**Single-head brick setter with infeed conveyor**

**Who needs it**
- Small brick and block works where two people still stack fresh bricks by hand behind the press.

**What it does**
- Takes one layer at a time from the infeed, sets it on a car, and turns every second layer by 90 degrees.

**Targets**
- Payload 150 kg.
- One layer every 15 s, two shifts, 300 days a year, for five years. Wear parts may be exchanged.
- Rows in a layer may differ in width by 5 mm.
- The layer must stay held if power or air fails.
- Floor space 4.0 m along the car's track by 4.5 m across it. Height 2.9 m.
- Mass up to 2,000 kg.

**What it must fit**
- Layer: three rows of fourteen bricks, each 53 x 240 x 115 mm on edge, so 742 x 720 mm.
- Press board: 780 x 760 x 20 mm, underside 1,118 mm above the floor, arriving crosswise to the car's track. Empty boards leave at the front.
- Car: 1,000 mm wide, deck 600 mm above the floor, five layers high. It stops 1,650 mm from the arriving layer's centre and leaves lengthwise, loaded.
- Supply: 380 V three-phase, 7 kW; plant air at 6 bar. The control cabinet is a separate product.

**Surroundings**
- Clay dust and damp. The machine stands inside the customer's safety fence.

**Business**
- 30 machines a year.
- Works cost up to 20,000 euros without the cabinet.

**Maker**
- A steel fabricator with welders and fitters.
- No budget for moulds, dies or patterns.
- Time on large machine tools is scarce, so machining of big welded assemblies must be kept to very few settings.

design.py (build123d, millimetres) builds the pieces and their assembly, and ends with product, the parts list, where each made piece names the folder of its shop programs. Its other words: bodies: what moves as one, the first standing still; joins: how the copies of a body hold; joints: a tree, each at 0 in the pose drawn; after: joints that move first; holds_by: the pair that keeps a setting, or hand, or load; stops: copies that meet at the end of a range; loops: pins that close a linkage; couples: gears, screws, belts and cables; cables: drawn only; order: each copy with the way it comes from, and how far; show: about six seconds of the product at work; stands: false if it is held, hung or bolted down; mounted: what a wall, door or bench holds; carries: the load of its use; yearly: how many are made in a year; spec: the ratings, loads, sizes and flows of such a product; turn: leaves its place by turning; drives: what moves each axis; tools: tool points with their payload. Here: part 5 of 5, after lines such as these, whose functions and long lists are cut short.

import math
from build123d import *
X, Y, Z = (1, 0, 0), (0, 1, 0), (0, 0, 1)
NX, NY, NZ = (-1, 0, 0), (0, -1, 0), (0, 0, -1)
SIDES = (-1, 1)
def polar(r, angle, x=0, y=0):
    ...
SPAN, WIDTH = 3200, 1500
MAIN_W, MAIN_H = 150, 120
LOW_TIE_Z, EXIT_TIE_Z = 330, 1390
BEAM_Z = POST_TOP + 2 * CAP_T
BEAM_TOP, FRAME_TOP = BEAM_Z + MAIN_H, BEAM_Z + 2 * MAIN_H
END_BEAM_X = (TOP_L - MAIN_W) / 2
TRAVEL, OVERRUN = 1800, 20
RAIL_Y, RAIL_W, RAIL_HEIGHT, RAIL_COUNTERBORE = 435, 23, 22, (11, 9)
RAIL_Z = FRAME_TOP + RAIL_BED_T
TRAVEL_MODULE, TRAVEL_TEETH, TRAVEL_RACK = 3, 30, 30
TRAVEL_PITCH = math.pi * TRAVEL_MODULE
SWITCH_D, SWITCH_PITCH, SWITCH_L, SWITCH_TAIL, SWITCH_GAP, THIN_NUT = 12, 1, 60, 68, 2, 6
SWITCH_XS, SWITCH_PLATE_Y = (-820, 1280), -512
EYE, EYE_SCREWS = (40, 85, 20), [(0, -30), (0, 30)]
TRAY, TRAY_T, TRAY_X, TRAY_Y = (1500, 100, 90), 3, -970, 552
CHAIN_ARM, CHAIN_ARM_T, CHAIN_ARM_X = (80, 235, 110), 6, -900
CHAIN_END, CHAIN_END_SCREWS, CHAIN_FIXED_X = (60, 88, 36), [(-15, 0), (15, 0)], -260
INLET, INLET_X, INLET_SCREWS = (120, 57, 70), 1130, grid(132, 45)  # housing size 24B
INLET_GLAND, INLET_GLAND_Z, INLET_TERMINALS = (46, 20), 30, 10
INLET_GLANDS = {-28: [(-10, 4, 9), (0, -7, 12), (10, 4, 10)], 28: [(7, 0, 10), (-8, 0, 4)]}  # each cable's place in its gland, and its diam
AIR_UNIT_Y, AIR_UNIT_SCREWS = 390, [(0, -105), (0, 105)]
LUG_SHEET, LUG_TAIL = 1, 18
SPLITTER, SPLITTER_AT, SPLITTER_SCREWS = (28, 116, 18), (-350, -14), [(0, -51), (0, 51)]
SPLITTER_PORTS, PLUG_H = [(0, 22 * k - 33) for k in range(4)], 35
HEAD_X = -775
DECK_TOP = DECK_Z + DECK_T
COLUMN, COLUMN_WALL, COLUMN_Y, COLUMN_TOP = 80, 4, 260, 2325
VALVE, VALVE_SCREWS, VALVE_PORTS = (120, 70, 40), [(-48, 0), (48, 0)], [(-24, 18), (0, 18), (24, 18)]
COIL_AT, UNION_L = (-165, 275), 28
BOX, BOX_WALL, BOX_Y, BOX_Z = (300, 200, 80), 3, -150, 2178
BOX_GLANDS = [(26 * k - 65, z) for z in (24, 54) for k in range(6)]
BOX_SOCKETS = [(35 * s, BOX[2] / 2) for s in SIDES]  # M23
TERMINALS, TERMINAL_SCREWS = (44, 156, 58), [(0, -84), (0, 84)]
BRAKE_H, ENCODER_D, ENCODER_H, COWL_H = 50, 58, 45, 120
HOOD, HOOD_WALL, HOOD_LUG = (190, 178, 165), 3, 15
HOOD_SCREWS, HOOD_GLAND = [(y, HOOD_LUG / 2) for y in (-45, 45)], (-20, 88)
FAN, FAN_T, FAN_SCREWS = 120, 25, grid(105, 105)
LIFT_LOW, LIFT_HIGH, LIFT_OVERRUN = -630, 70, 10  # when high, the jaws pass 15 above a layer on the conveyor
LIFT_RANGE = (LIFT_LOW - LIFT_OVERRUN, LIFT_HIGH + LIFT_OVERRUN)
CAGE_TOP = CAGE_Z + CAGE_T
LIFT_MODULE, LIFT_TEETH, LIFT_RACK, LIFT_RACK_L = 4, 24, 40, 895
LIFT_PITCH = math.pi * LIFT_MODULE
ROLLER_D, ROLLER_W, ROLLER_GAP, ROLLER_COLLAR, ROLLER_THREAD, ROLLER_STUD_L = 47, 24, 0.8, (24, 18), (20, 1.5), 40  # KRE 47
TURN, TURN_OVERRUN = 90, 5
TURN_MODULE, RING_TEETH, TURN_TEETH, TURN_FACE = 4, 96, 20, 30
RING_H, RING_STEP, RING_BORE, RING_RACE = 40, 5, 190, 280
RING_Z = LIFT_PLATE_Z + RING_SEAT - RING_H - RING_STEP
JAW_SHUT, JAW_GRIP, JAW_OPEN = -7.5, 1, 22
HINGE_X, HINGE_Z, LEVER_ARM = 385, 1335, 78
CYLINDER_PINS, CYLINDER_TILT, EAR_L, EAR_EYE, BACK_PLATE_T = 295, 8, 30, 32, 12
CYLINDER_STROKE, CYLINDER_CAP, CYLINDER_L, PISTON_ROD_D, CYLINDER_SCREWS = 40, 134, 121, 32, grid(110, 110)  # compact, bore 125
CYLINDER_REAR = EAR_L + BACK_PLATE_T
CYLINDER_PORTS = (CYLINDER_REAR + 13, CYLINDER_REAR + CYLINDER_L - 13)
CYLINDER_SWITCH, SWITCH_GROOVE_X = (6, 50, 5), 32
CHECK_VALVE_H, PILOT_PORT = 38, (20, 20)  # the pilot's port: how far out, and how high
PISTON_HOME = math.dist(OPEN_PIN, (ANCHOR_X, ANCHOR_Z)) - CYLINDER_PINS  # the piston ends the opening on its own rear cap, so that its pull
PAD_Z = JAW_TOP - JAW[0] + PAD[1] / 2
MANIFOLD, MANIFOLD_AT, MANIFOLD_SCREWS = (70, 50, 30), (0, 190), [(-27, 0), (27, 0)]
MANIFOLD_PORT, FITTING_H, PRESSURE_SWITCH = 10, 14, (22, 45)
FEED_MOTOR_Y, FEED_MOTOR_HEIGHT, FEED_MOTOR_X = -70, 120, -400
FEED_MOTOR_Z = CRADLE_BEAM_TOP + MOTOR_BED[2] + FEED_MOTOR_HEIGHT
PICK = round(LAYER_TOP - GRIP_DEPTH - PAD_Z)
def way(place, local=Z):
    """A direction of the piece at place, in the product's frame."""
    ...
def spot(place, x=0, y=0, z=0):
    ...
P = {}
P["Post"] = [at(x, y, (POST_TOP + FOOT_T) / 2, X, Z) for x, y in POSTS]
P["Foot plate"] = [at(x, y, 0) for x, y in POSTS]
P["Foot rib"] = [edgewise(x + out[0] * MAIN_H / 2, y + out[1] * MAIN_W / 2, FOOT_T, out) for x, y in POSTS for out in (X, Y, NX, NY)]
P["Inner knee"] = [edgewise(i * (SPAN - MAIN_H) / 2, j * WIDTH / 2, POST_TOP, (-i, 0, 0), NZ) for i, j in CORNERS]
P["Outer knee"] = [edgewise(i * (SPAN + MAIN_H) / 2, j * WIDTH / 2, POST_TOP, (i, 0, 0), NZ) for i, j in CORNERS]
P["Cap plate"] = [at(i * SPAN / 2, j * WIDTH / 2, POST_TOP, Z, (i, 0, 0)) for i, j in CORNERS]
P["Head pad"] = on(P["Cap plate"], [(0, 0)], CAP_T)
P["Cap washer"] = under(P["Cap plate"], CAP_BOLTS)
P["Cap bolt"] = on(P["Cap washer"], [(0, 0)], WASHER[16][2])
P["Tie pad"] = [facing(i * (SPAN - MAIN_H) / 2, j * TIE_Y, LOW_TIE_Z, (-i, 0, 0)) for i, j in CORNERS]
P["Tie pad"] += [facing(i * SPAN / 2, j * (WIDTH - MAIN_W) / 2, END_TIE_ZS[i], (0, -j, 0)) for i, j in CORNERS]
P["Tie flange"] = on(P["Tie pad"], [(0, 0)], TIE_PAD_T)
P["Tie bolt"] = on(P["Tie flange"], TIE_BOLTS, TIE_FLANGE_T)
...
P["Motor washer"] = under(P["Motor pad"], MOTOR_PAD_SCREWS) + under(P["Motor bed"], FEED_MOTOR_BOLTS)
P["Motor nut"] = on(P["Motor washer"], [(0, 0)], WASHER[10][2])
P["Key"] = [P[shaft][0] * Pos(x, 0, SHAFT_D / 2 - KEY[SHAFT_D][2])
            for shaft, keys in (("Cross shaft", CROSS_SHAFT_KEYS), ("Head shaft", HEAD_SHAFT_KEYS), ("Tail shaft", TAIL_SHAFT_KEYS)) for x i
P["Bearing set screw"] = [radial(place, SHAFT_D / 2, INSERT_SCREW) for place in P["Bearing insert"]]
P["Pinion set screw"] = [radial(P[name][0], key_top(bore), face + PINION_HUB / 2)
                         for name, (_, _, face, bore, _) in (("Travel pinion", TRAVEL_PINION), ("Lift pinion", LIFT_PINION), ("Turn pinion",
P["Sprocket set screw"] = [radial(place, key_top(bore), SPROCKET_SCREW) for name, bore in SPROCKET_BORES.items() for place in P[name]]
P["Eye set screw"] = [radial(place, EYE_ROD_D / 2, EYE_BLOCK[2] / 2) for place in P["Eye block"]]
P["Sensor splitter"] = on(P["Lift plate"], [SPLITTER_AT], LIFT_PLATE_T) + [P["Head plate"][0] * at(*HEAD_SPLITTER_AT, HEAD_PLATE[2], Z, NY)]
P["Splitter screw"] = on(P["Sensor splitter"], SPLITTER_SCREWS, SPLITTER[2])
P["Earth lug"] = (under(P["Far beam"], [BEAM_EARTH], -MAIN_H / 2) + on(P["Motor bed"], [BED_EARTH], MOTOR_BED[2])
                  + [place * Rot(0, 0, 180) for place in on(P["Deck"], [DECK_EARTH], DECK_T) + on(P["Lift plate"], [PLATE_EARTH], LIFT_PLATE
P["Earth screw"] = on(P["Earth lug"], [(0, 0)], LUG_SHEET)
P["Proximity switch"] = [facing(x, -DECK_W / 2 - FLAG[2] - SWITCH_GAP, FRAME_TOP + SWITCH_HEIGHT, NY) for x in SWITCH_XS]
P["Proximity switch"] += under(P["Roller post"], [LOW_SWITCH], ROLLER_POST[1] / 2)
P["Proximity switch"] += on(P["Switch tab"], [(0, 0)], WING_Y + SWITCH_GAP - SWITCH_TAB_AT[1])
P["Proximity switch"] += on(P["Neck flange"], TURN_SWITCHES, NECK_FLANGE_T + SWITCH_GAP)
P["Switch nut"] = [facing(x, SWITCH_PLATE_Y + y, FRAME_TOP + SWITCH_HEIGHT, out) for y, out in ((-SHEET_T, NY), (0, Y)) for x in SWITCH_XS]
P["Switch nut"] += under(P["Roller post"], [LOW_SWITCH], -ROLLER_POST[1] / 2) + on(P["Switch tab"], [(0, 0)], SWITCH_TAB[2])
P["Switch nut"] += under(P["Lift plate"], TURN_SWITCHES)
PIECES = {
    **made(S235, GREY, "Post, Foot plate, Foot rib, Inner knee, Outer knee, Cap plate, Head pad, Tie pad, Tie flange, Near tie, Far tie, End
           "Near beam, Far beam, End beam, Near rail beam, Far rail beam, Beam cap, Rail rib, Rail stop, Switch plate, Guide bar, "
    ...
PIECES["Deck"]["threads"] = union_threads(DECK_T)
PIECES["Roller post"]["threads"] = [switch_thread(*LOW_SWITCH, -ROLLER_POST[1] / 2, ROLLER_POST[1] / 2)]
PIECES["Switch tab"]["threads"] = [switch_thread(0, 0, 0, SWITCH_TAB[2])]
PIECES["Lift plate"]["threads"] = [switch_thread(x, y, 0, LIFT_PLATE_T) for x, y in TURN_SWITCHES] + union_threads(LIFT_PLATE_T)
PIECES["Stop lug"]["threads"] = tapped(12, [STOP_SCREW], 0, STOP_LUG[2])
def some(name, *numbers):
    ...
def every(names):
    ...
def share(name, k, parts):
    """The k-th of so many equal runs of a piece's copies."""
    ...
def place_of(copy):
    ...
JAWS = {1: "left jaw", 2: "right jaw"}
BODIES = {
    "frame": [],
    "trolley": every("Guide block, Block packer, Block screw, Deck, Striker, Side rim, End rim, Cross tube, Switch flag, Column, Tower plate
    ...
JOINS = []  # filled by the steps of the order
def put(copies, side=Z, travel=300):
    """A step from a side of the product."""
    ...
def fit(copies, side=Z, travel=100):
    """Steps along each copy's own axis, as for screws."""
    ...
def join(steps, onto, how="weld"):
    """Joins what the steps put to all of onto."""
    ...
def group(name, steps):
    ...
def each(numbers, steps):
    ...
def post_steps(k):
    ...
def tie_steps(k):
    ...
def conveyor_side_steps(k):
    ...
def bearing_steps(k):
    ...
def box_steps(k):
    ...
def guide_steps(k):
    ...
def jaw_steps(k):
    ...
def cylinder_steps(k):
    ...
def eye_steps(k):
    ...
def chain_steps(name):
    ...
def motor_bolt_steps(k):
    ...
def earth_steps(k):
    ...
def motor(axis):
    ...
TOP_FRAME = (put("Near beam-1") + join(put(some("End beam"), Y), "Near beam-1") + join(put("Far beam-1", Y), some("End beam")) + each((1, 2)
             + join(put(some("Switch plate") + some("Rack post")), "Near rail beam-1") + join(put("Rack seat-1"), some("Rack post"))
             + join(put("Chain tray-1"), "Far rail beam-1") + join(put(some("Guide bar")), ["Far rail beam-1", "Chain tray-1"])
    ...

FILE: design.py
CONVEYOR = (each((1, 2), conveyor_side_steps) + put("@conveyor side 1")
            + each((1, 2, 3), lambda k: join(put(some("Rung", k, k + 3), X), some("Leg", k, k + 3)))
            + join(put(some("Bed tie"), X), some("Bed rail")) + join(put(some("Cradle beam"), X), some("Cradle bar")) + put("@conveyor side 2", X)
            + join(put("Motor bed-1", Z, 200), some("Cradle beam")) + join(put("Eye post-1"), "Cradle beam-1") + join(put("Nose bar-1", NY), some("Bed rail"))
            + join(put("Table-1"), some("Bed tie", 1, 2)) + join(put("Guard boss-1", NX), "Return rail-1")
            + put(["Feed gearmotor-1", "Feed output-1"], NX, 700) + motor_bolt_steps(2)
            + put("Layer eye-1", NY) + fit(some("Eye screw", 5, 6)) + earth_steps(2)
            + group("head shaft", put("Head shaft-1") + put("Shaft sleeve-1", X, 600) + fit(some("Key", 3, 4)) + fit(some("Strand sprocket", 1, 2), NZ, 350)
                    + fit(some("Sprocket set screw", 5, 6)) + each((3, 4), bearing_steps))
            + put("@head shaft") + fit(share("Bearing washer", 2, 3)) + fit(share("Bearing bolt", 2, 2))
            + group("tail shaft", put("Tail shaft-1") + fit(some("Key", 6, 7)) + fit(some("Strand sprocket", 3, 4), NZ, 200)
                    + fit(some("Sprocket set screw", 7, 8)) + each((5, 6), bearing_steps))
            + put("@tail shaft") + fit(share("Bearing washer", 3, 3))
            + each((1, 2), lambda k: put(share("Take-up nut", k, 2), (NX, X)[k - 1], 100)) + fit(some("Take-up bolt"))
            + each((1, 2), lambda k: group(f"jack {k}", put(f"Jack screw-{k}") + put(f"Lock nut-{k + 4}", Y, 100))
                   + [{"put": [f"@jack {k}"], "path": [[0, -40, 0], [150 * SIDES[k - 1], 0, 0]]}])
            + chain_steps("Feed chain")
            + group("guard back", put("Guard back-1") + join(fit(some("Guard spacer")), "Guard back-1")) + put("@guard back", NX) + fit(some("Guard screw", 1, 2, 3))
            + fit("Key-5") + put(["Feed sprocket-1", "Feed motor sprocket-1"], NX) + fit(some("Sprocket set screw", 3, 4)) + chain_steps("Feed drive chain")
            + group("guard", put("Guard face-1") + join(put("Guard rim-1", X), "Guard face-1")) + put("@guard", NX) + fit(some("Guard screw", 4, 5)))

LIFT_MEMBER = (put("Lift plate-1") + join(put(["Ring guard-1", *some("Turn lug")], NZ) + put("Skirt-1"), "Lift plate-1")
               + join(put("Skirt wing-1"), ["Lift plate-1", "Skirt-1"]) + fit(some("Turn buffer"), Z, 40)
               + group("turn drive", put(motor("Turn")) + put("Turn pinion-1", NZ) + each(("Turn end washer-1", "Turn end bolt-1", "Pinion set screw-3"), fit))
               + put("@turn drive")
               + [{"put": some("Turn gear screw", *pair), "path": [[0, 0, 22], [90 * i, 0, 0], [0, 0, 200]]} for i, pair in zip(SIDES, ((2, 3), (1, 4)))]
               + put(["Slewing inner ring-1", "Slewing gear ring-1"], NZ) + fit(some("Inner ring bolt")) + fit("Grease nipple-3") + fit(some("Hose union", 3, 4))
               + put("Lift rack-1") + fit("Lift rack screw-1") + put(some("Guide rod")) + fit(some("Rod screw"))
               + fit(some("Proximity switch", 5, 6)) + fit(some("Switch nut", 7, 8))
               + put("Sensor splitter-1") + fit(some("Splitter screw", 1, 2)) + earth_steps(4))

TROLLEY = (put("Deck-1") + join(put(some("Column"), Z, 600), "Deck-1") + join(put(some("Cross tube")) + put(some("Striker"), NZ), "Deck-1")
           + join(put(some("Side rim")), ["Deck-1", *some("Cross tube")]) + join(put(some("End rim")), ["Deck-1", *some("Side rim")])
           + each((1, 2), lambda k: join(put(f"Tower plate-{k}"), [f"Column-{k}", "Cross tube-1", "Deck-1"])
                  + join(put(f"Trolley pedestal-{k}"), "Deck-1") + join(put(f"Trolley bearing pad-{k}"), f"Trolley pedestal-{k}"))
           + join(put(some("Motor pad")), "Cross tube-2") + join(put("Valve bridge-1"), some("Column")) + join(put("Box plate-1", NX), "End rim-1")
           + join(put(some("Switch flag"), NY), "Side rim-1") + join(put("Chain arm-1", Y), "Side rim-2") + join(put("Cage floor-1", NZ), some("Column"))
           + join(put("Switch tab-1"), "Cage floor-1") + each((1, 2), guide_steps) + fit("Proximity switch-4") + fit("Switch nut-6")
           + group("roller post", put("Roller post-1") + fit(["Roller stud-1", "Rack roller-1"]) + each(("Roller nut-1", "Proximity switch-3", "Switch nut-5"), fit))
           + put("@roller post", NX) + fit(some("Post bolt")) + put(motor("Lift"), Z, 800) + fit(some("Lift gear screw")) + fit(some("Lift buffer"))
           + group("lift member", LIFT_MEMBER) + put("@lift member", NZ, 950)
           + each((1, 2), lambda k: join(put(f"Rod buffer-{k}"), f"Guide rod-{k}", "press")) + put(some("Stop washer")) + fit(some("Stop washer screw"))
           + [{"put": ["Lift pinion-1"], "path": [[0, -70, 0], [0, 0, 60], [300, 0, 0]]}] + each(("Lift end washer-1", "Lift end bolt-1", "Pinion set screw-2"), fit)
           + fit(some("Hose union", 1, 2)) + earth_steps(3) + put("Lock bar-1") + fit("Lock bar screw-1")
           + put("Jaw valve-1") + fit(some("Valve screw", 1, 2)) + put("Chain end-2") + fit(some("Chain end screw", 3, 4))
           + put("Junction box-1", NX) + fit(some("Bracket screw", 7, 8, 9, 10)) + join(fit(some("Box plug")), "Junction box-1", "snap") + box_steps(1))

TRAVEL_DRIVE = (group("cross shaft", put("Cross shaft-1") + fit("Key-2") + put("Travel sprocket-1", Y) + fit("Sprocket set screw-1") + each((1, 2), bearing_steps)
                      + fit("Key-1") + put("Travel pinion-1", NY) + fit("Pinion set screw-1"))
                + put("@cross shaft") + fit(share("Bearing washer", 1, 3)) + fit(share("Bearing bolt", 1, 2))
                + group("travel motor", put(motor("Travel")) + group("hood", put("Motor hood-1") + put("Fan-1", Y) + fit(some("Fan screw")))
                        + put("@hood", NY) + fit(some("Hood screw")))
                + put("@travel motor") + motor_bolt_steps(1)
                + put("Travel motor sprocket-1", Y) + fit("Sprocket set screw-2") + chain_steps("Travel chain"))

HEAD = (put("Head plate-1") + join(put(some("Stiffener"), NZ), "Head plate-1")
        + each(some("Hinge lug"), lambda lug: join(put(lug), "Head plate-1")) + join(put(some("Cylinder anchor")), "Head plate-1")
        + join(put(some("Stop lug")), "Head plate-1")
        + each(range(1, 5), lambda k: group(f"stop {k}", put(f"Stop screw-{k}") + fit(f"Lock nut-{k}", NZ)) + put(f"@stop {k}", way(P["Stop screw"][k - 1]), 80))
        + each(JAWS, jaw_steps) + each(JAWS, cylinder_steps)
        + fit(some("Pin"), NZ) + fit(some("Pin clip"), NX, 25)
        + put("Air manifold-1") + fit(some("Manifold screw")) + fit("Pressure switch-1") + put("Sensor splitter-2") + fit(some("Splitter screw", 3, 4)))

ORDER = (each(range(1, 5), post_steps) + each(range(1, 5), tie_steps) + group("conveyor", CONVEYOR) + put("@conveyor", Z, 1800)
         + group("top frame", TOP_FRAME) + put("@top frame", Z, 400) + each(every("Cap washer, Cap bolt"), fit) + each((1, 2), eye_steps)
         + put(some("Block packer")) + group("trolley", TROLLEY) + [{"put": ["@trolley"], "path": [[0, 0, 5], [200, 0, 0], [0, 0, 800]]}]
         + fit(some("Block screw")) + TRAVEL_DRIVE
         + group("neck", put("Neck flange-1") + join(put("Neck-1", NZ), "Neck flange-1")) + put("@neck", NZ, 200) + each(some("Gear ring bolt"), fit)
         + group("head", HEAD) + [{"put": ["@head"], "path": [[0, 0, -90], [0, -1400, 0]]}] + fit(some("Neck bolt")))


def via(body, *stations):
    """Points of a cable on one body, each with its heading."""
    return [[body, list(point), list(heading)] for point, heading in stations]


def cable(d, *runs, finish="black rubber"):
    return {"d": d, "finish": finish, "through": [station for run in runs for station in run]}


def hose(d, *runs):
    return cable(d, *runs, finish="#1f4fa8 plastic")


def backward(run):
    return [[body, point, [-v for v in heading]] for body, point, heading in run[::-1]]


def gland(k, body="trolley", box="Junction box"):
    """From the terminal strip out through a box's k-th gland."""
    place = P[box][0]
    return via(body, *[(spot(place, x, *BOX_GLANDS[k]), way(place, NX)) for x in (-TERMINALS[0] / 2, -BOX[0] / 2 - 25)])


def frame_gland(k):
    return gland(k, "frame", "Frame box")


def into(body, copy, z, lead=40):
    """The last stretch to the face z of a copy, along its axis."""
    place = place_of(copy)
    return via(body, *[(spot(place, z=z + run), way(place, NZ)) for run in (lead, 0)])

def from_inlet(k):
    """From the insert's terminals out through the k-th hole of the inlet connector's glands."""
    x, drop = [(x + aside, drop) for x, cables in INLET_GLANDS.items() for aside, drop, _ in cables][k]
    return via("frame", *[((INLET_X + x, WIDTH / 2 + y, BEAM_Z - INLET_GLAND_Z - drop), Y) for y in (INLET_TERMINALS, INLET[1] / 2 + INLET_GLAND[1] + 2)])


def eye_lead(k):
    return via("frame", *[(spot(P["Photo eye"][k - 1], 0, EYE[1] / 2 + run, EYE[2] / 2), NZ) for run in (50, 0)])


CHAIN_LOW, CHAIN_HIGH, CHAIN_BEND_X = FRAME_TOP + TRAY_T + 22, DECK_TOP + CHAIN_ARM[1] + 22, -1270
CHAIN_R = (CHAIN_HIGH - CHAIN_LOW) / 2
LANES = {"encoders": -29, "signals": -18, "air": -6, "turn": 6, "lift": 17, "travel": 29}  # the hose lies between signals and power
BEAM_INSIDE, END_INSIDE = (WIDTH - MAIN_W) / 2 - 12, END_BEAM_X - MAIN_W / 2 - 12
SPIRAL_X, COIL_X, COIL_Y = -1135, HEAD_X + COIL_AT[0], COIL_AT[1]
BOW_X, BOW_Y, BOW_Z = HEAD_X - 185, 190, 1440  # the head's hoses and cable are tied into one bow, which straightens as it turns


def cable_chain(aside, past=CHAIN_END[0] / 2, out=0):
    y, low, high = TRAY_Y + aside, CHAIN_LOW - out, CHAIN_HIGH + out
    return (via("frame", ((CHAIN_FIXED_X + past, y, low), NX), ((CHAIN_BEND_X, y, low), NX),
                ((CHAIN_BEND_X - CHAIN_R - out, y, CHAIN_LOW + CHAIN_R), Z), ((CHAIN_BEND_X, y, high), X))
            + via("trolley", ((CHAIN_ARM_X + past, y, high), X)))


def lane(name):
    """Through the cable chain, and round toward the deck."""
    return cable_chain(LANES[name]) + via("trolley", ((-790 + LANES[name], 472, CHAIN_HIGH), NY))


def lane_back(name):
    return lane(name) + via("trolley", ((-870, 392 - LANES[name], CHAIN_HIGH), NX))


def motor_run(k):
    """Up the far beam and along its top."""
    x, y = INLET_X - 40 + 12 * k, 790 + 12 * k
    return from_inlet(k) + via("frame", ((x, 850, BEAM_Z + 25), Z), ((x - 70, y + 50, BEAM_TOP + 15), (-1, -0.3, 0.2)), ((850, y, BEAM_TOP + 9), NX),
                               ((350, y, BEAM_TOP + 9), NX), ((60, y - 170, FRAME_TOP + 5), (-1, -0.7, 0.3)))


def signal_run(name):
    """Along the top of the far rail beam."""
    return via("frame", *[((x, 525 + LANES[name], FRAME_TOP + 7), NX) for x in (850, 0)])


def trunk(k, name):
    return frame_gland(k) + via("frame", ((1070 - 20 * k, 600, FRAME_TOP + 20), (-0.6, -1, 0.1))) + signal_run(name) + lane_back(name)


def round_exit_end(k, z):
    """From the frame box along the inside of the top frame to its near side."""
    return frame_gland(k) + via("frame", ((1165 - 10 * k, 670, BEAM_TOP + 12), NY), ((1165 - 10 * k, 625, 1850), NZ), ((1300, BEAM_INSIDE - 15, z), X),
                                ((END_INSIDE, 550, z), NY), ((END_INSIDE, -570, z), NY), ((1480, -BEAM_INSIDE, z), NX))


def behind_far_beam(k, x):
    return frame_gland(k) + via("frame", ((x, 885, 1915), (0, 1, -0.4)), ((x + 30, 915, 1830), (0.5, 0, -1)))


def down_to_conveyor(aside):
    """Down behind the far exit post and along the far tie."""
    y = (WIDTH + MAIN_W) / 2 + 8
    return via("frame", ((1330, y + 15, 1700 - aside), X), ((SPAN / 2 - aside, y, 1500), NZ),
               ((SPAN / 2 - aside, y, 450), NZ), ((1480, y, LOW_TIE_Z + aside), NX), ((-480, y, LOW_TIE_Z + aside), NX),
               ((-610 + aside, y, 410), (-1, 0, 1.5)), ((-640 + aside, 740, 470), NY))


def spiral(x, y, top=2040, bottom=1770, turns=9, first=0, r=32):
    """A retractile cable or hose that hangs from the trolley and stretches with the lift."""
    last = 4 * turns
    return [["trolley" if k <= last / 2 else "lift", [*polar(r, first + 90 * k, x, y), top + (bottom - top) * k / last], [*polar(1, first + 90 * k + 90), -0.15]]
            for k in range(last + 1)]


def splitter_plug(k, body="lift"):
    place = P["Sensor splitter"][body == "head"]
    return via(body, *[(spot(place, *SPLITTER_PORTS[k], SPLITTER[2] + PLUG_H + run), Z) for run in (0, 10)])


def earth_lead(k, body, *runs):
    lug = P["Earth lug"][k - 1]
    return cable(4, *runs, via(body, (spot(lug, LUG_TAIL, 0, 3.2), way(lug, NX))), finish="#6f9a2a plastic")


def to_hood(k, aside):
    y, z = HOOD_GLAND
    return gland(k) + via("trolley", ((-1010, 65, 2205 + aside), X), ((-800, -80, 2185 + aside), X), ((-680, -120, 2170 + aside), (1, -1, 0)),
                          ((-560, -250, 2160 + aside), (1, -0.7, 0)), ((-492, -312, 2250 + aside), (0, -0.3, 1)),
                          *[(spot(P["Motor hood"][0], HOOD[0] / 2 + run, y, z + aside), X) for run in (25, -HOOD_WALL)])


def valve_port(k):
    return spot(P["Jaw valve"][0], *VALVE_PORTS[k], VALVE[2] + 14)


def union_end(k, body, z):
    return via(body, (spot(P["Hose union"][k - 1], z=z), NZ))


def jaw_line(k, s):
    """One of the two air lines to the head: a fixed loop over the trolley, a spiral for the lift, and a bow for the turn."""
    port = spot(P["Air manifold"][0], 0, s * MANIFOLD_PORT, MANIFOLD[2] + FITTING_H)
    loop = via("trolley", (valve_port(3 - k), NX), ((-935 - 6 * s, -90, 2335), (0, -1, 0.3)), ((-860, -175 - 6 * s, 2365), (1, -0.3, 0.4)),
               ((-785 + 6 * s, -170, 2440), (0, 0.4, 1)), ((-860, -20, 2540 + 6 * s), (-0.5, 1, 0.1)), ((-935, 200, 2510 + 7 * s), (-0.1, 1, -0.5)),
               ((COIL_X, COIL_Y + 6 * s, 2350), NZ))
    bow = via("lift", ((BOW_X - 8 * s, BOW_Y + 8 * s, BOW_Z + 6 * s), (0.3, -1, 0))) + via("head", (port, NZ))
    return [hose(10, loop, union_end(k, "trolley", FITTING_H)),
            cable(10, union_end(k, "trolley", -UNION_L), spiral(COIL_X, COIL_Y, 1980, 1640, 11, 90 * s + 90)[:-2], union_end(k + 2, "lift", FITTING_H), finish="black plastic"),
            cable(10, union_end(k + 2, "lift", -UNION_L), bow, finish="black plastic")]


def cylinder_lines(k, i):
    """Its two hoses, the pilot's tube and the piston sensor's lead."""
    barrel, sensor, side, (reach, height) = P["Cylinder barrel"][k - 1], P["Cylinder switch"][k - 1], CYLINDER_CAP / 2, PILOT_PORT
    starts = [spot(P["Air manifold"][0], i * (MANIFOLD[0] / 2 + FITTING_H), -s * MANIFOLD_PORT, MANIFOLD[2] / 2) for s in SIDES]
    over = [((HEAD_X + i * 115, 192, 1385), (i, -0.5, 0)), ((HEAD_X + i * 170, 180, 1365), (i, 0, 0))]
    return [*[cable(8, via("head", (start, (i, 0, 0)), middle, (spot(barrel, 0, side + CHECK_VALVE_H, port), NY))) for start, middle, port in zip(starts, over, CYLINDER_PORTS)],
            cable(4, via("head", *[(spot(barrel, 0, side + height, port - s * reach), way(barrel)) for s, port in zip(SIDES, CYLINDER_PORTS)])),
            cable(4, splitter_plug(3 * k - 3, "head"), via("head", ((HEAD_X + i * 70, 110, 1435), (i, -0.4, 0)),
                                                           (spot(sensor, 0, -CYLINDER_SWITCH[1] / 2 + 5, CYLINDER_SWITCH[2]), (i, -0.6, 0))))]


CABLES = [
    *[cable(12, cable_chain(41 * s, -CHAIN_END[0] / 2, out), finish="black plastic") for s in SIDES for out in (-10, 10)],  # the cable chain's side bands
    cable(9, motor_run(0), lane_back("turn"), via("trolley", ((-1060, 330, 2320), (-1, -1, -0.5)), ((-1165, 170, 2170), (0, -0.5, -1)), ((-1140, 113, 2065), (1, 0, -0.7))),
          spiral(SPIRAL_X, 145), via("lift", ((-1122, 178, 1738), (-0.4, 0, -1)), ((SPIRAL_X, 165, 1673), NZ))),
    cable(12, motor_run(1), lane("lift"), via("trolley", ((-660, 280, 2350), NY), ((-645, -100, 2350), NY), ((-632, -180, 2280), NZ),
                                              ((-625, -60, 2120), (0, 0.6, -1)), ((-600, 67, 2030), Y))),
    cable(10, motor_run(2), lane("travel"), via("trolley", ((-620, 330, 2380), (1, -1, 0.1)), ((-490, -80, 2415), NY), ((-415, -160, 2415), X))),
    *[cable(10, via("frame", *[(spot(P["Frame box"][0], x, *socket), NX) for x in (BOX[0] / 2 - BOX_WALL, TERMINALS[0] / 2)])) for socket in BOX_SOCKETS],
    cable(10, trunk(1, "encoders"), via("trolley", ((-1020, 350, 2290), (-0.6, -1, -0.4)), ((-1060, 200, 2243), NY)), backward(gland(5))),
    cable(10, trunk(2, "signals"), via("trolley", ((-1040, 345, 2305), (-0.7, -1, -0.4)), ((-1090, 200, 2243), NY)), backward(gland(11))),
    cable(10, via("frame", ((END_BEAM_X, AIR_UNIT_Y - 85, BEAM_Z - 100), NY), ((1630, 110, 1680), (-0.7, -1, 0.4)), ((1545, 70, 1790), (-0.3, 0.3, 1)),
                  ((1540, 340, 2020), (0, 1, 0.2)), ((1420, 519, FRAME_TOP + 7), NX)),
          signal_run("air"), lane_back("air"), via("trolley", ((-1000, 280, 2345), NY), ((-980, 110, 2325), (0.3, -1, 0)), (valve_port(0), X))),
    *[line for k, s in zip(JAWS, SIDES) for line in jaw_line(k, s) + cylinder_lines(k, s)],
    cable(6, to_hood(3, -3), via("trolley", (spot(P["Travel encoder"][0], ENCODER_D / 2 - 1, 0, ENCODER_H / 2), X))),
    cable(4, to_hood(4, 3), via("trolley", (spot(P["Fan"][0], FAN / 2 - 6, -40), NY))),
    cable(6, gland(2), via("trolley", ((-1000, 110, 2165), X), ((-900, 122, 2190), (1, 0, 0.7)), ((-850, 122, 2290), Z), ((-780, 122, 2355), X)), into("trolley", "Lift encoder-1", ENCODER_H, 30)),
    cable(4, gland(1), via("trolley", ((-1060, 95, 2085), NZ), ((-950, -60, 2045), (1, -0.8, 0)), ((-790, -150, 1920), NZ)), into("trolley", "Proximity switch-3", SWITCH_TAIL, 10)),
    cable(4, gland(0), via("trolley", ((-1060, 70, 2075), NZ), ((-950, -70, 2035), (1, -0.5, 0)), ((-720, -90, 2020), X), ((-630, -60, 1900), NZ), ((-635, -20, 1730), NZ)),
          into("trolley", "Proximity switch-4", SWITCH_TAIL, 10)),
    *[cable(5, gland(k), via("trolley", ((-1125, 80 - 8 * s, 2260), Z), ((-1020, 35 * s, 2380), X), ((-859, 35 * s, 2380), X))) for k, s in zip((9, 10), SIDES)],
    cable(8, gland(8), via("trolley", ((-1125, 70, 2155), (-1, 0, -0.4)), ((-1165, 0, 2110), (-0.1, -1, -0.6)), ((-1135, -82, 2050), (1, 0, -0.3))),
          spiral(SPIRAL_X, -50), backward(splitter_plug(2))),
    cable(6, gland(6), via("trolley", ((-1090, 150, 2085), (0, 1, -0.5))), spiral(SPIRAL_X, 235),
          via("lift", ((-1080, 380, 1720), (0.2, 1, -0.5))), into("lift", "Turn encoder-1", ENCODER_H)),
    cable(4, splitter_plug(1), via("lift", ((-1110, -100, 1650), (1, -1, -0.2)), ((-1000, -180, 1610), (1, 0, -0.4))), into("lift", "Proximity switch-6", SWITCH_TAIL, 15)),
    cable(4, splitter_plug(0), via("lift", ((-1110, -110, 1625), (1, -1, -0.4)), ((-880, -345, 1560), (1, -0.3, 0)), ((-680, -345, 1560), (1, 0.3, 0)), ((-600, -190, 1590), (0.4, 1, 0))),
          into("lift", "Proximity switch-5", SWITCH_TAIL, 15)),
    cable(6, splitter_plug(3), via("lift", ((-1090, 25, 1700), X), ((-950, 60, 1695), (1, 1, -0.3)), ((-925, 170, 1560), (-0.2, 1, -0.1)),
                                   ((-960, 245, 1555), (-0.5, 1, 0)), ((COIL_X - 38, COIL_Y + 5, 1515), NZ), ((BOW_X - 20, BOW_Y, BOW_Z), (0.3, -1, -0.15))),
          backward(splitter_plug(2, "head"))),
    cable(4, splitter_plug(1, "head"), via("head", ((-805, 160, 1425), (-0.3, 1, -0.6)), ((-820, 260, 1390), (0, 1, -0.4)), ((-798, 295, 1372), X)),
          into("head", "Pressure switch-1", PRESSURE_SWITCH[1], 10)),
    earth_lead(1, "frame", from_inlet(4), via("frame", ((1110, 835, 1690), NX), ((1035, 765, 1735), (-1, -0.6, 0.7)))),
    earth_lead(2, "frame", via("frame", ((-790, FEED_MOTOR_Y + 50, FEED_MOTOR_Z + 118), Y), ((-770, 120, 560), NZ))),
    earth_lead(3, "trolley", gland(7), via("trolley", ((-1030, 130, 2160), (1, 0, -0.6)), ((-1008, 130, 2115), NZ))),
    earth_lead(4, "lift", via("lift", ((-1157, 125, 1620), NX), ((-1180, 95, 1580), NZ))),
    *[cable(4, round_exit_end(2 + k, 1800 + 8 * k), via("frame", ((x + 120, -BEAM_INSIDE, 1800 + 8 * k), NX), ((x, -610, 2020), Z)),
            into("frame", f"Proximity switch-{k}", SWITCH_TAIL, 10)) for k, x in enumerate(SWITCH_XS, 1)],
    cable(6, round_exit_end(0, 1790), via("frame", ((100, -BEAM_INSIDE, 1790), NX), ((20, -665, 1700), NZ), ((40, -700, 1350), NZ)), eye_lead(1), finish="#28407a plastic"),
    cable(6, behind_far_beam(5, 1170), via("frame", ((1340, 760, 1560), (0.1, -0.1, -1))), eye_lead(2)),
    cable(6, behind_far_beam(6, 1140), down_to_conveyor(16),
          via("frame", ((-560, 420, 560), (0, -1, 0.4)), ((-690, -170, 860), (-0.2, -1, 0.1)), ((-690, -275, 780), (0.4, -0.1, -1)),
              (spot(P["Layer eye"][0], -EYE[0] / 2, EYE[1] / 3, EYE[2] / 2), X))),
    cable(10, from_inlet(3), down_to_conveyor(0), via("frame", ((-740, 400, 620), (0, -1, 0.4)), ((-760, FEED_MOTOR_Y + 50, FEED_MOTOR_Z + 118), NY))),
]

product = {
    "name": "Single-head gantry brick setter",
    "yearly": 30,
    "pieces": PIECES,
    "bodies": BODIES,

    "joins": JOINS,
    "joints": [
        {"name": "travel", "type": "slide", "on": "frame", "moves": "trolley", "at": [HEAD_X, -RAIL_Y, RAIL_Z + RAIL_HEIGHT / 2], "axis": X, "range": [-OVERRUN, TRAVEL + OVERRUN]},
        {"name": "cross shaft", "type": "hinge", "on": "trolley", "moves": "cross shaft", "at": spot(P["Cross shaft"][0]), "axis": Y},
        {"name": "travel output", "type": "hinge", "on": "trolley", "moves": "travel output", "at": spot(P["Travel output"][0]), "axis": Y,
         "holds_by": ["Travel gearmotor-1", "Travel output-1"]},
        {"name": "lift", "type": "slide", "on": "trolley", "moves": "lift", "at": [HEAD_X, -COLUMN_Y, CAGE_TOP], "axis": Z,
         "range": list(LIFT_RANGE), "after": {"travel": 1500}},  # over the conveyor the controller stops it at the pick
        {"name": "rack roller", "type": "hinge", "on": "trolley", "moves": "rack roller", "at": spot(P["Rack roller"][0], z=ROLLER_W / 2), "axis": Y},
        {"name": "lift output", "type": "hinge", "on": "trolley", "moves": "lift output", "at": spot(P["Lift output"][0]), "axis": Y,
         "holds_by": ["Lift gearmotor-1", "Lift output-1"]},
        {"name": "turn", "type": "hinge", "on": "lift", "moves": "head", "at": [HEAD_X, 0, RING_Z + RING_H / 2], "axis": Z, "range": [-TURN_OVERRUN, TURN + TURN_OVERRUN]},
        {"name": "turn output", "type": "hinge", "on": "lift", "moves": "turn output", "at": spot(P["Turn output"][0]), "axis": Z,
         "holds_by": ["Turn gearmotor-1", "Turn output-1"]},
        *[{"name": JAWS[k], "type": "hinge", "on": "head", "moves": JAWS[k], "at": [HEAD_X + i * HINGE_X, 0, HINGE_Z], "axis": [0, -i, 0],
           "range": [JAW_SHUT, JAW_OPEN]} for k, i in zip(JAWS, SIDES)],
        *[{"name": f"barrel {k}", "type": "hinge", "on": "head", "moves": f"barrel {k}", "at": spot(place), "axis": Y}
          for k, place in enumerate(P["Cylinder barrel"], 1)],
        *[{"name": f"piston {k}", "type": "slide", "on": f"barrel {k}", "moves": f"piston {k}", "at": spot(place, z=CYLINDER_REAR + CYLINDER_L), "axis": way(place),
           "range": [PISTON_HOME, PISTON_HOME + CYLINDER_STROKE],
           "holds_by": [f"Cylinder barrel-{k}", f"Cylinder rod-{k}"]}  # by the air that the check valves trap
          for k, place in enumerate(P["Cylinder rod"], 1)],
        {"name": "feed", "type": "hinge", "on": "frame", "moves": "head shaft", "at": spot(P["Head shaft"][0]), "axis": X},
        {"name": "tail shaft", "type": "hinge", "on": "frame", "moves": "tail shaft", "at": spot(P["Tail shaft"][0]), "axis": X},
        {"name": "feed output", "type": "hinge", "on": "frame", "moves": "feed output", "at": spot(P["Feed output"][0]), "axis": X},
    ],
    "loops": [{"between": [f"piston {k}", JAWS[k]], "at": spot(place, z=CYLINDER_PINS), "axis": Y} for k, place in enumerate(P["Cylinder rod"], 1)],
    "stops": [
        {"joint": "travel", "at": -OVERRUN, "between": ["Striker-1", "Buffer-1"]},
        {"joint": "travel", "at": TRAVEL + OVERRUN, "between": ["Striker-2", "Buffer-2"]},
        {"joint": "lift", "at": LIFT_RANGE[0], "between": ["Rod buffer-1", "Guide housing-1"]},
        {"joint": "lift", "at": LIFT_RANGE[1], "between": ["Lift plate-1", "Lift buffer-1"]},
        {"joint": "turn", "at": -TURN_OVERRUN, "between": ["Neck flange-1", "Turn buffer-1"]},
        {"joint": "turn", "at": TURN + TURN_OVERRUN, "between": ["Neck flange-1", "Turn buffer-2"]},
    ],
    "couples": [
        {"follows": "cross shaft", "drive": "travel", "ratio": 360 / (TRAVEL_TEETH * TRAVEL_PITCH), "between": ["Travel pinion-1", "Travel rack-1"]},
        {"follows": "travel output", "drive": "cross shaft", "between": ["Travel motor sprocket-1", "Travel sprocket-1"], "belt": "Travel chain-1"},
        {"follows": "lift output", "drive": "lift", "ratio": 360 / (LIFT_TEETH * LIFT_PITCH), "between": ["Lift pinion-1", "Lift rack-1"]},
        {"follows": "rack roller", "drive": "lift", "between": ["Rack roller-1", "Lift rack-1"], "friction": True},
        {"follows": "turn output", "drive": "turn", "ratio": -RING_TEETH / TURN_TEETH, "between": ["Turn pinion-1", "Slewing gear ring-1"]},
        {"follows": "feed output", "drive": "feed", "between": ["Feed motor sprocket-1", "Feed sprocket-1"], "belt": "Feed drive chain-1"},
        {"follows": "tail shaft", "drive": "feed", "between": ["Strand sprocket-3", "Strand sprocket-1"], "belt": "Feed chain-1"},
        {"follows": "tail shaft", "drive": "feed", "between": ["Strand sprocket-4", "Strand sprocket-2"], "belt": "Feed chain-2"},
    ],
    "drives": [
        {"joint": "travel", "by": ["Travel gearmotor-1", "Travel output-1"], "rated": 1750, "peak": 3000, "speed": 760, "brake": True},
        {"joint": "lift", "by": ["Lift gearmotor-1", "Lift output-1"], "rated": 6600, "peak": 9900, "speed": 400, "brake": True},
        {"joint": "turn", "by": ["Turn gearmotor-1", "Turn output-1"], "rated": 170, "peak": 280, "speed": 87, "brake": True},
        {"joint": "left jaw", "by": ["Cylinder barrel-1", "Cylinder rod-1"], "rated": 565, "peak": 565, "speed": 30},
        {"joint": "right jaw", "by": ["Cylinder barrel-2", "Cylinder rod-2"], "rated": 565, "peak": 565, "speed": 30},
        {"joint": "feed", "by": ["Feed gearmotor-1", "Feed output-1"], "rated": 270, "peak": 430, "speed": 140},
    ],
    "tools": [{"on": "Head plate-1", "at": [HEAD_X, 0, PAD_Z], "payload_kg": 150}],
    # Screws without a lock nut go in with medium thread locker, which is not listed among the joins
    # Weldments are painted between their last weld and their first screw or bush; the order leaves that out
    "order": ORDER,
    # The console (left out) holds isolator, breakers, PLC, safety relay, 24 V supply, four inverters and the lift's braking resistor.
    # Its lines end at three sockets: the inlet connector (12 motor and 6 brake cores, earth), and on the frame box
    # one for the encoders (6 differential pairs, their own supply) and one for signals (14 inputs, 2 coils, 24 V, 0 V).
    # 380 V three-phase from a 16 A breaker; the inverters guard the motors. Each has its own screened cable from the inlet connector:
    #   travel inverter, 3.6 A (6 A peak), and its brake relay -> travel motor, 10 mm cable, 1.5 mm2
    #   lift inverter, 6.6 A (10 A peak), and its brake relay -> lift motor, 12 mm cable, 1.5 mm2
    #   turn inverter, 1.1 A (2 A peak), and its brake relay -> turn motor, 9 mm cable that ends as a spiral, 0.75 mm2
    #   feed inverter, 2 A (3.2 A peak) -> feed motor, 10 mm cable along the far tie, 1.5 mm2
    # Earth: a core in each motor cable, and a lead with a screw of its own on frame, conveyor, trolley and lift plate.
    # Encoders, 24 V from their inverters: frame box -> 10 mm cable of screened pairs -> junction box -> a screened 6 mm cable each.
    # 24 V DC from a 5 A supply, fused 4 A, shared out on the terminal strips of both boxes:
    #   frame box: two travel switches, 4 mm, 6 mm -> PLC inputs; a screened 10 mm cable to the junction box
    #   junction box: two lift switches -> PLC inputs, 4 mm; PLC outputs -> two valve coils, 5 mm; the travel motor's fan, 0.25 A, 4 mm
    #   8 mm spiral cable -> splitter on the lift plate -> two turn switches, 4 mm, and by a 6 mm cable
    #   the splitter on the head -> two piston sensors (open, shut on nothing) and the pressure switch, 4 mm -> PLC inputs
    # Air, 6 bar, from the plant: air unit -> cable chain -> jaw valve -> two blue hoses -> unions in the deck -> twin spiral hose
    #   -> unions in the lift plate -> manifold -> a check valve in each cylinder's rear port, which the opening line pilots.
    # Each travel and lift switch is wired to its inverter, which from there on allows only creep speed toward the buffer.
    # The PLC lifts a layer only with 5 bar on the jaws and both pistons between their two points, and travels only with the lift high.
    # It turns the head only short of travel 1680, where the open jaws' corners clear the exit tie.
    # The stop button on the console and the gates of the plant's fence take the torque off all inverters and drop the brakes.
    # The check valves keep the jaws shut, also if a hose bursts; to clear a jam the air is shut off and they are bled by hand.
    # Before that the lock bar goes through the skirt, with the lift high over the conveyor, and timbers and a board go under the layer.
    # Pinions and strands run open, so the machine may only run inside that fence.
    # Fixed runs are tied to the frame every 300, and the spiral cables at both ends; the ties are not drawn
    "cables": CABLES,
    "show": [
        {"move": {"lift": LIFT_HIGH, "left jaw": JAW_OPEN, "right jaw": JAW_OPEN}, "seconds": 0.8},
        {"move": {"feed": 110}, "seconds": 0.8},
        {"move": {"lift": PICK}, "seconds": 0.4},
        {"move": {"left jaw": JAW_GRIP, "right jaw": JAW_GRIP}, "seconds": 0.7},
        {"move": {"lift": LIFT_HIGH}, "seconds": 0.5},
        {"move": {"travel": 1650, "turn": TURN}, "seconds": 2.2},
        {"move": {"lift": LIFT_LOW}, "seconds": 1.8},
        {"move": {"left jaw": JAW_OPEN, "right jaw": JAW_OPEN}, "seconds": 0.7},
        {"move": {"lift": LIFT_HIGH}, "seconds": 1.8},
        {"move": {"travel": 0, "turn": 0, "feed": 400}, "seconds": 2.2},
    ],
    "carries": [{"on": some("Jaw"), "newtons": 1500}],
    "stands": False,
    "mounted": some("Foot plate") + some("Leg foot"),
    "spec": {"grams": 1500000, "volts": 380, "watts": 7000},  # the mass is an estimate, without console and car track
}
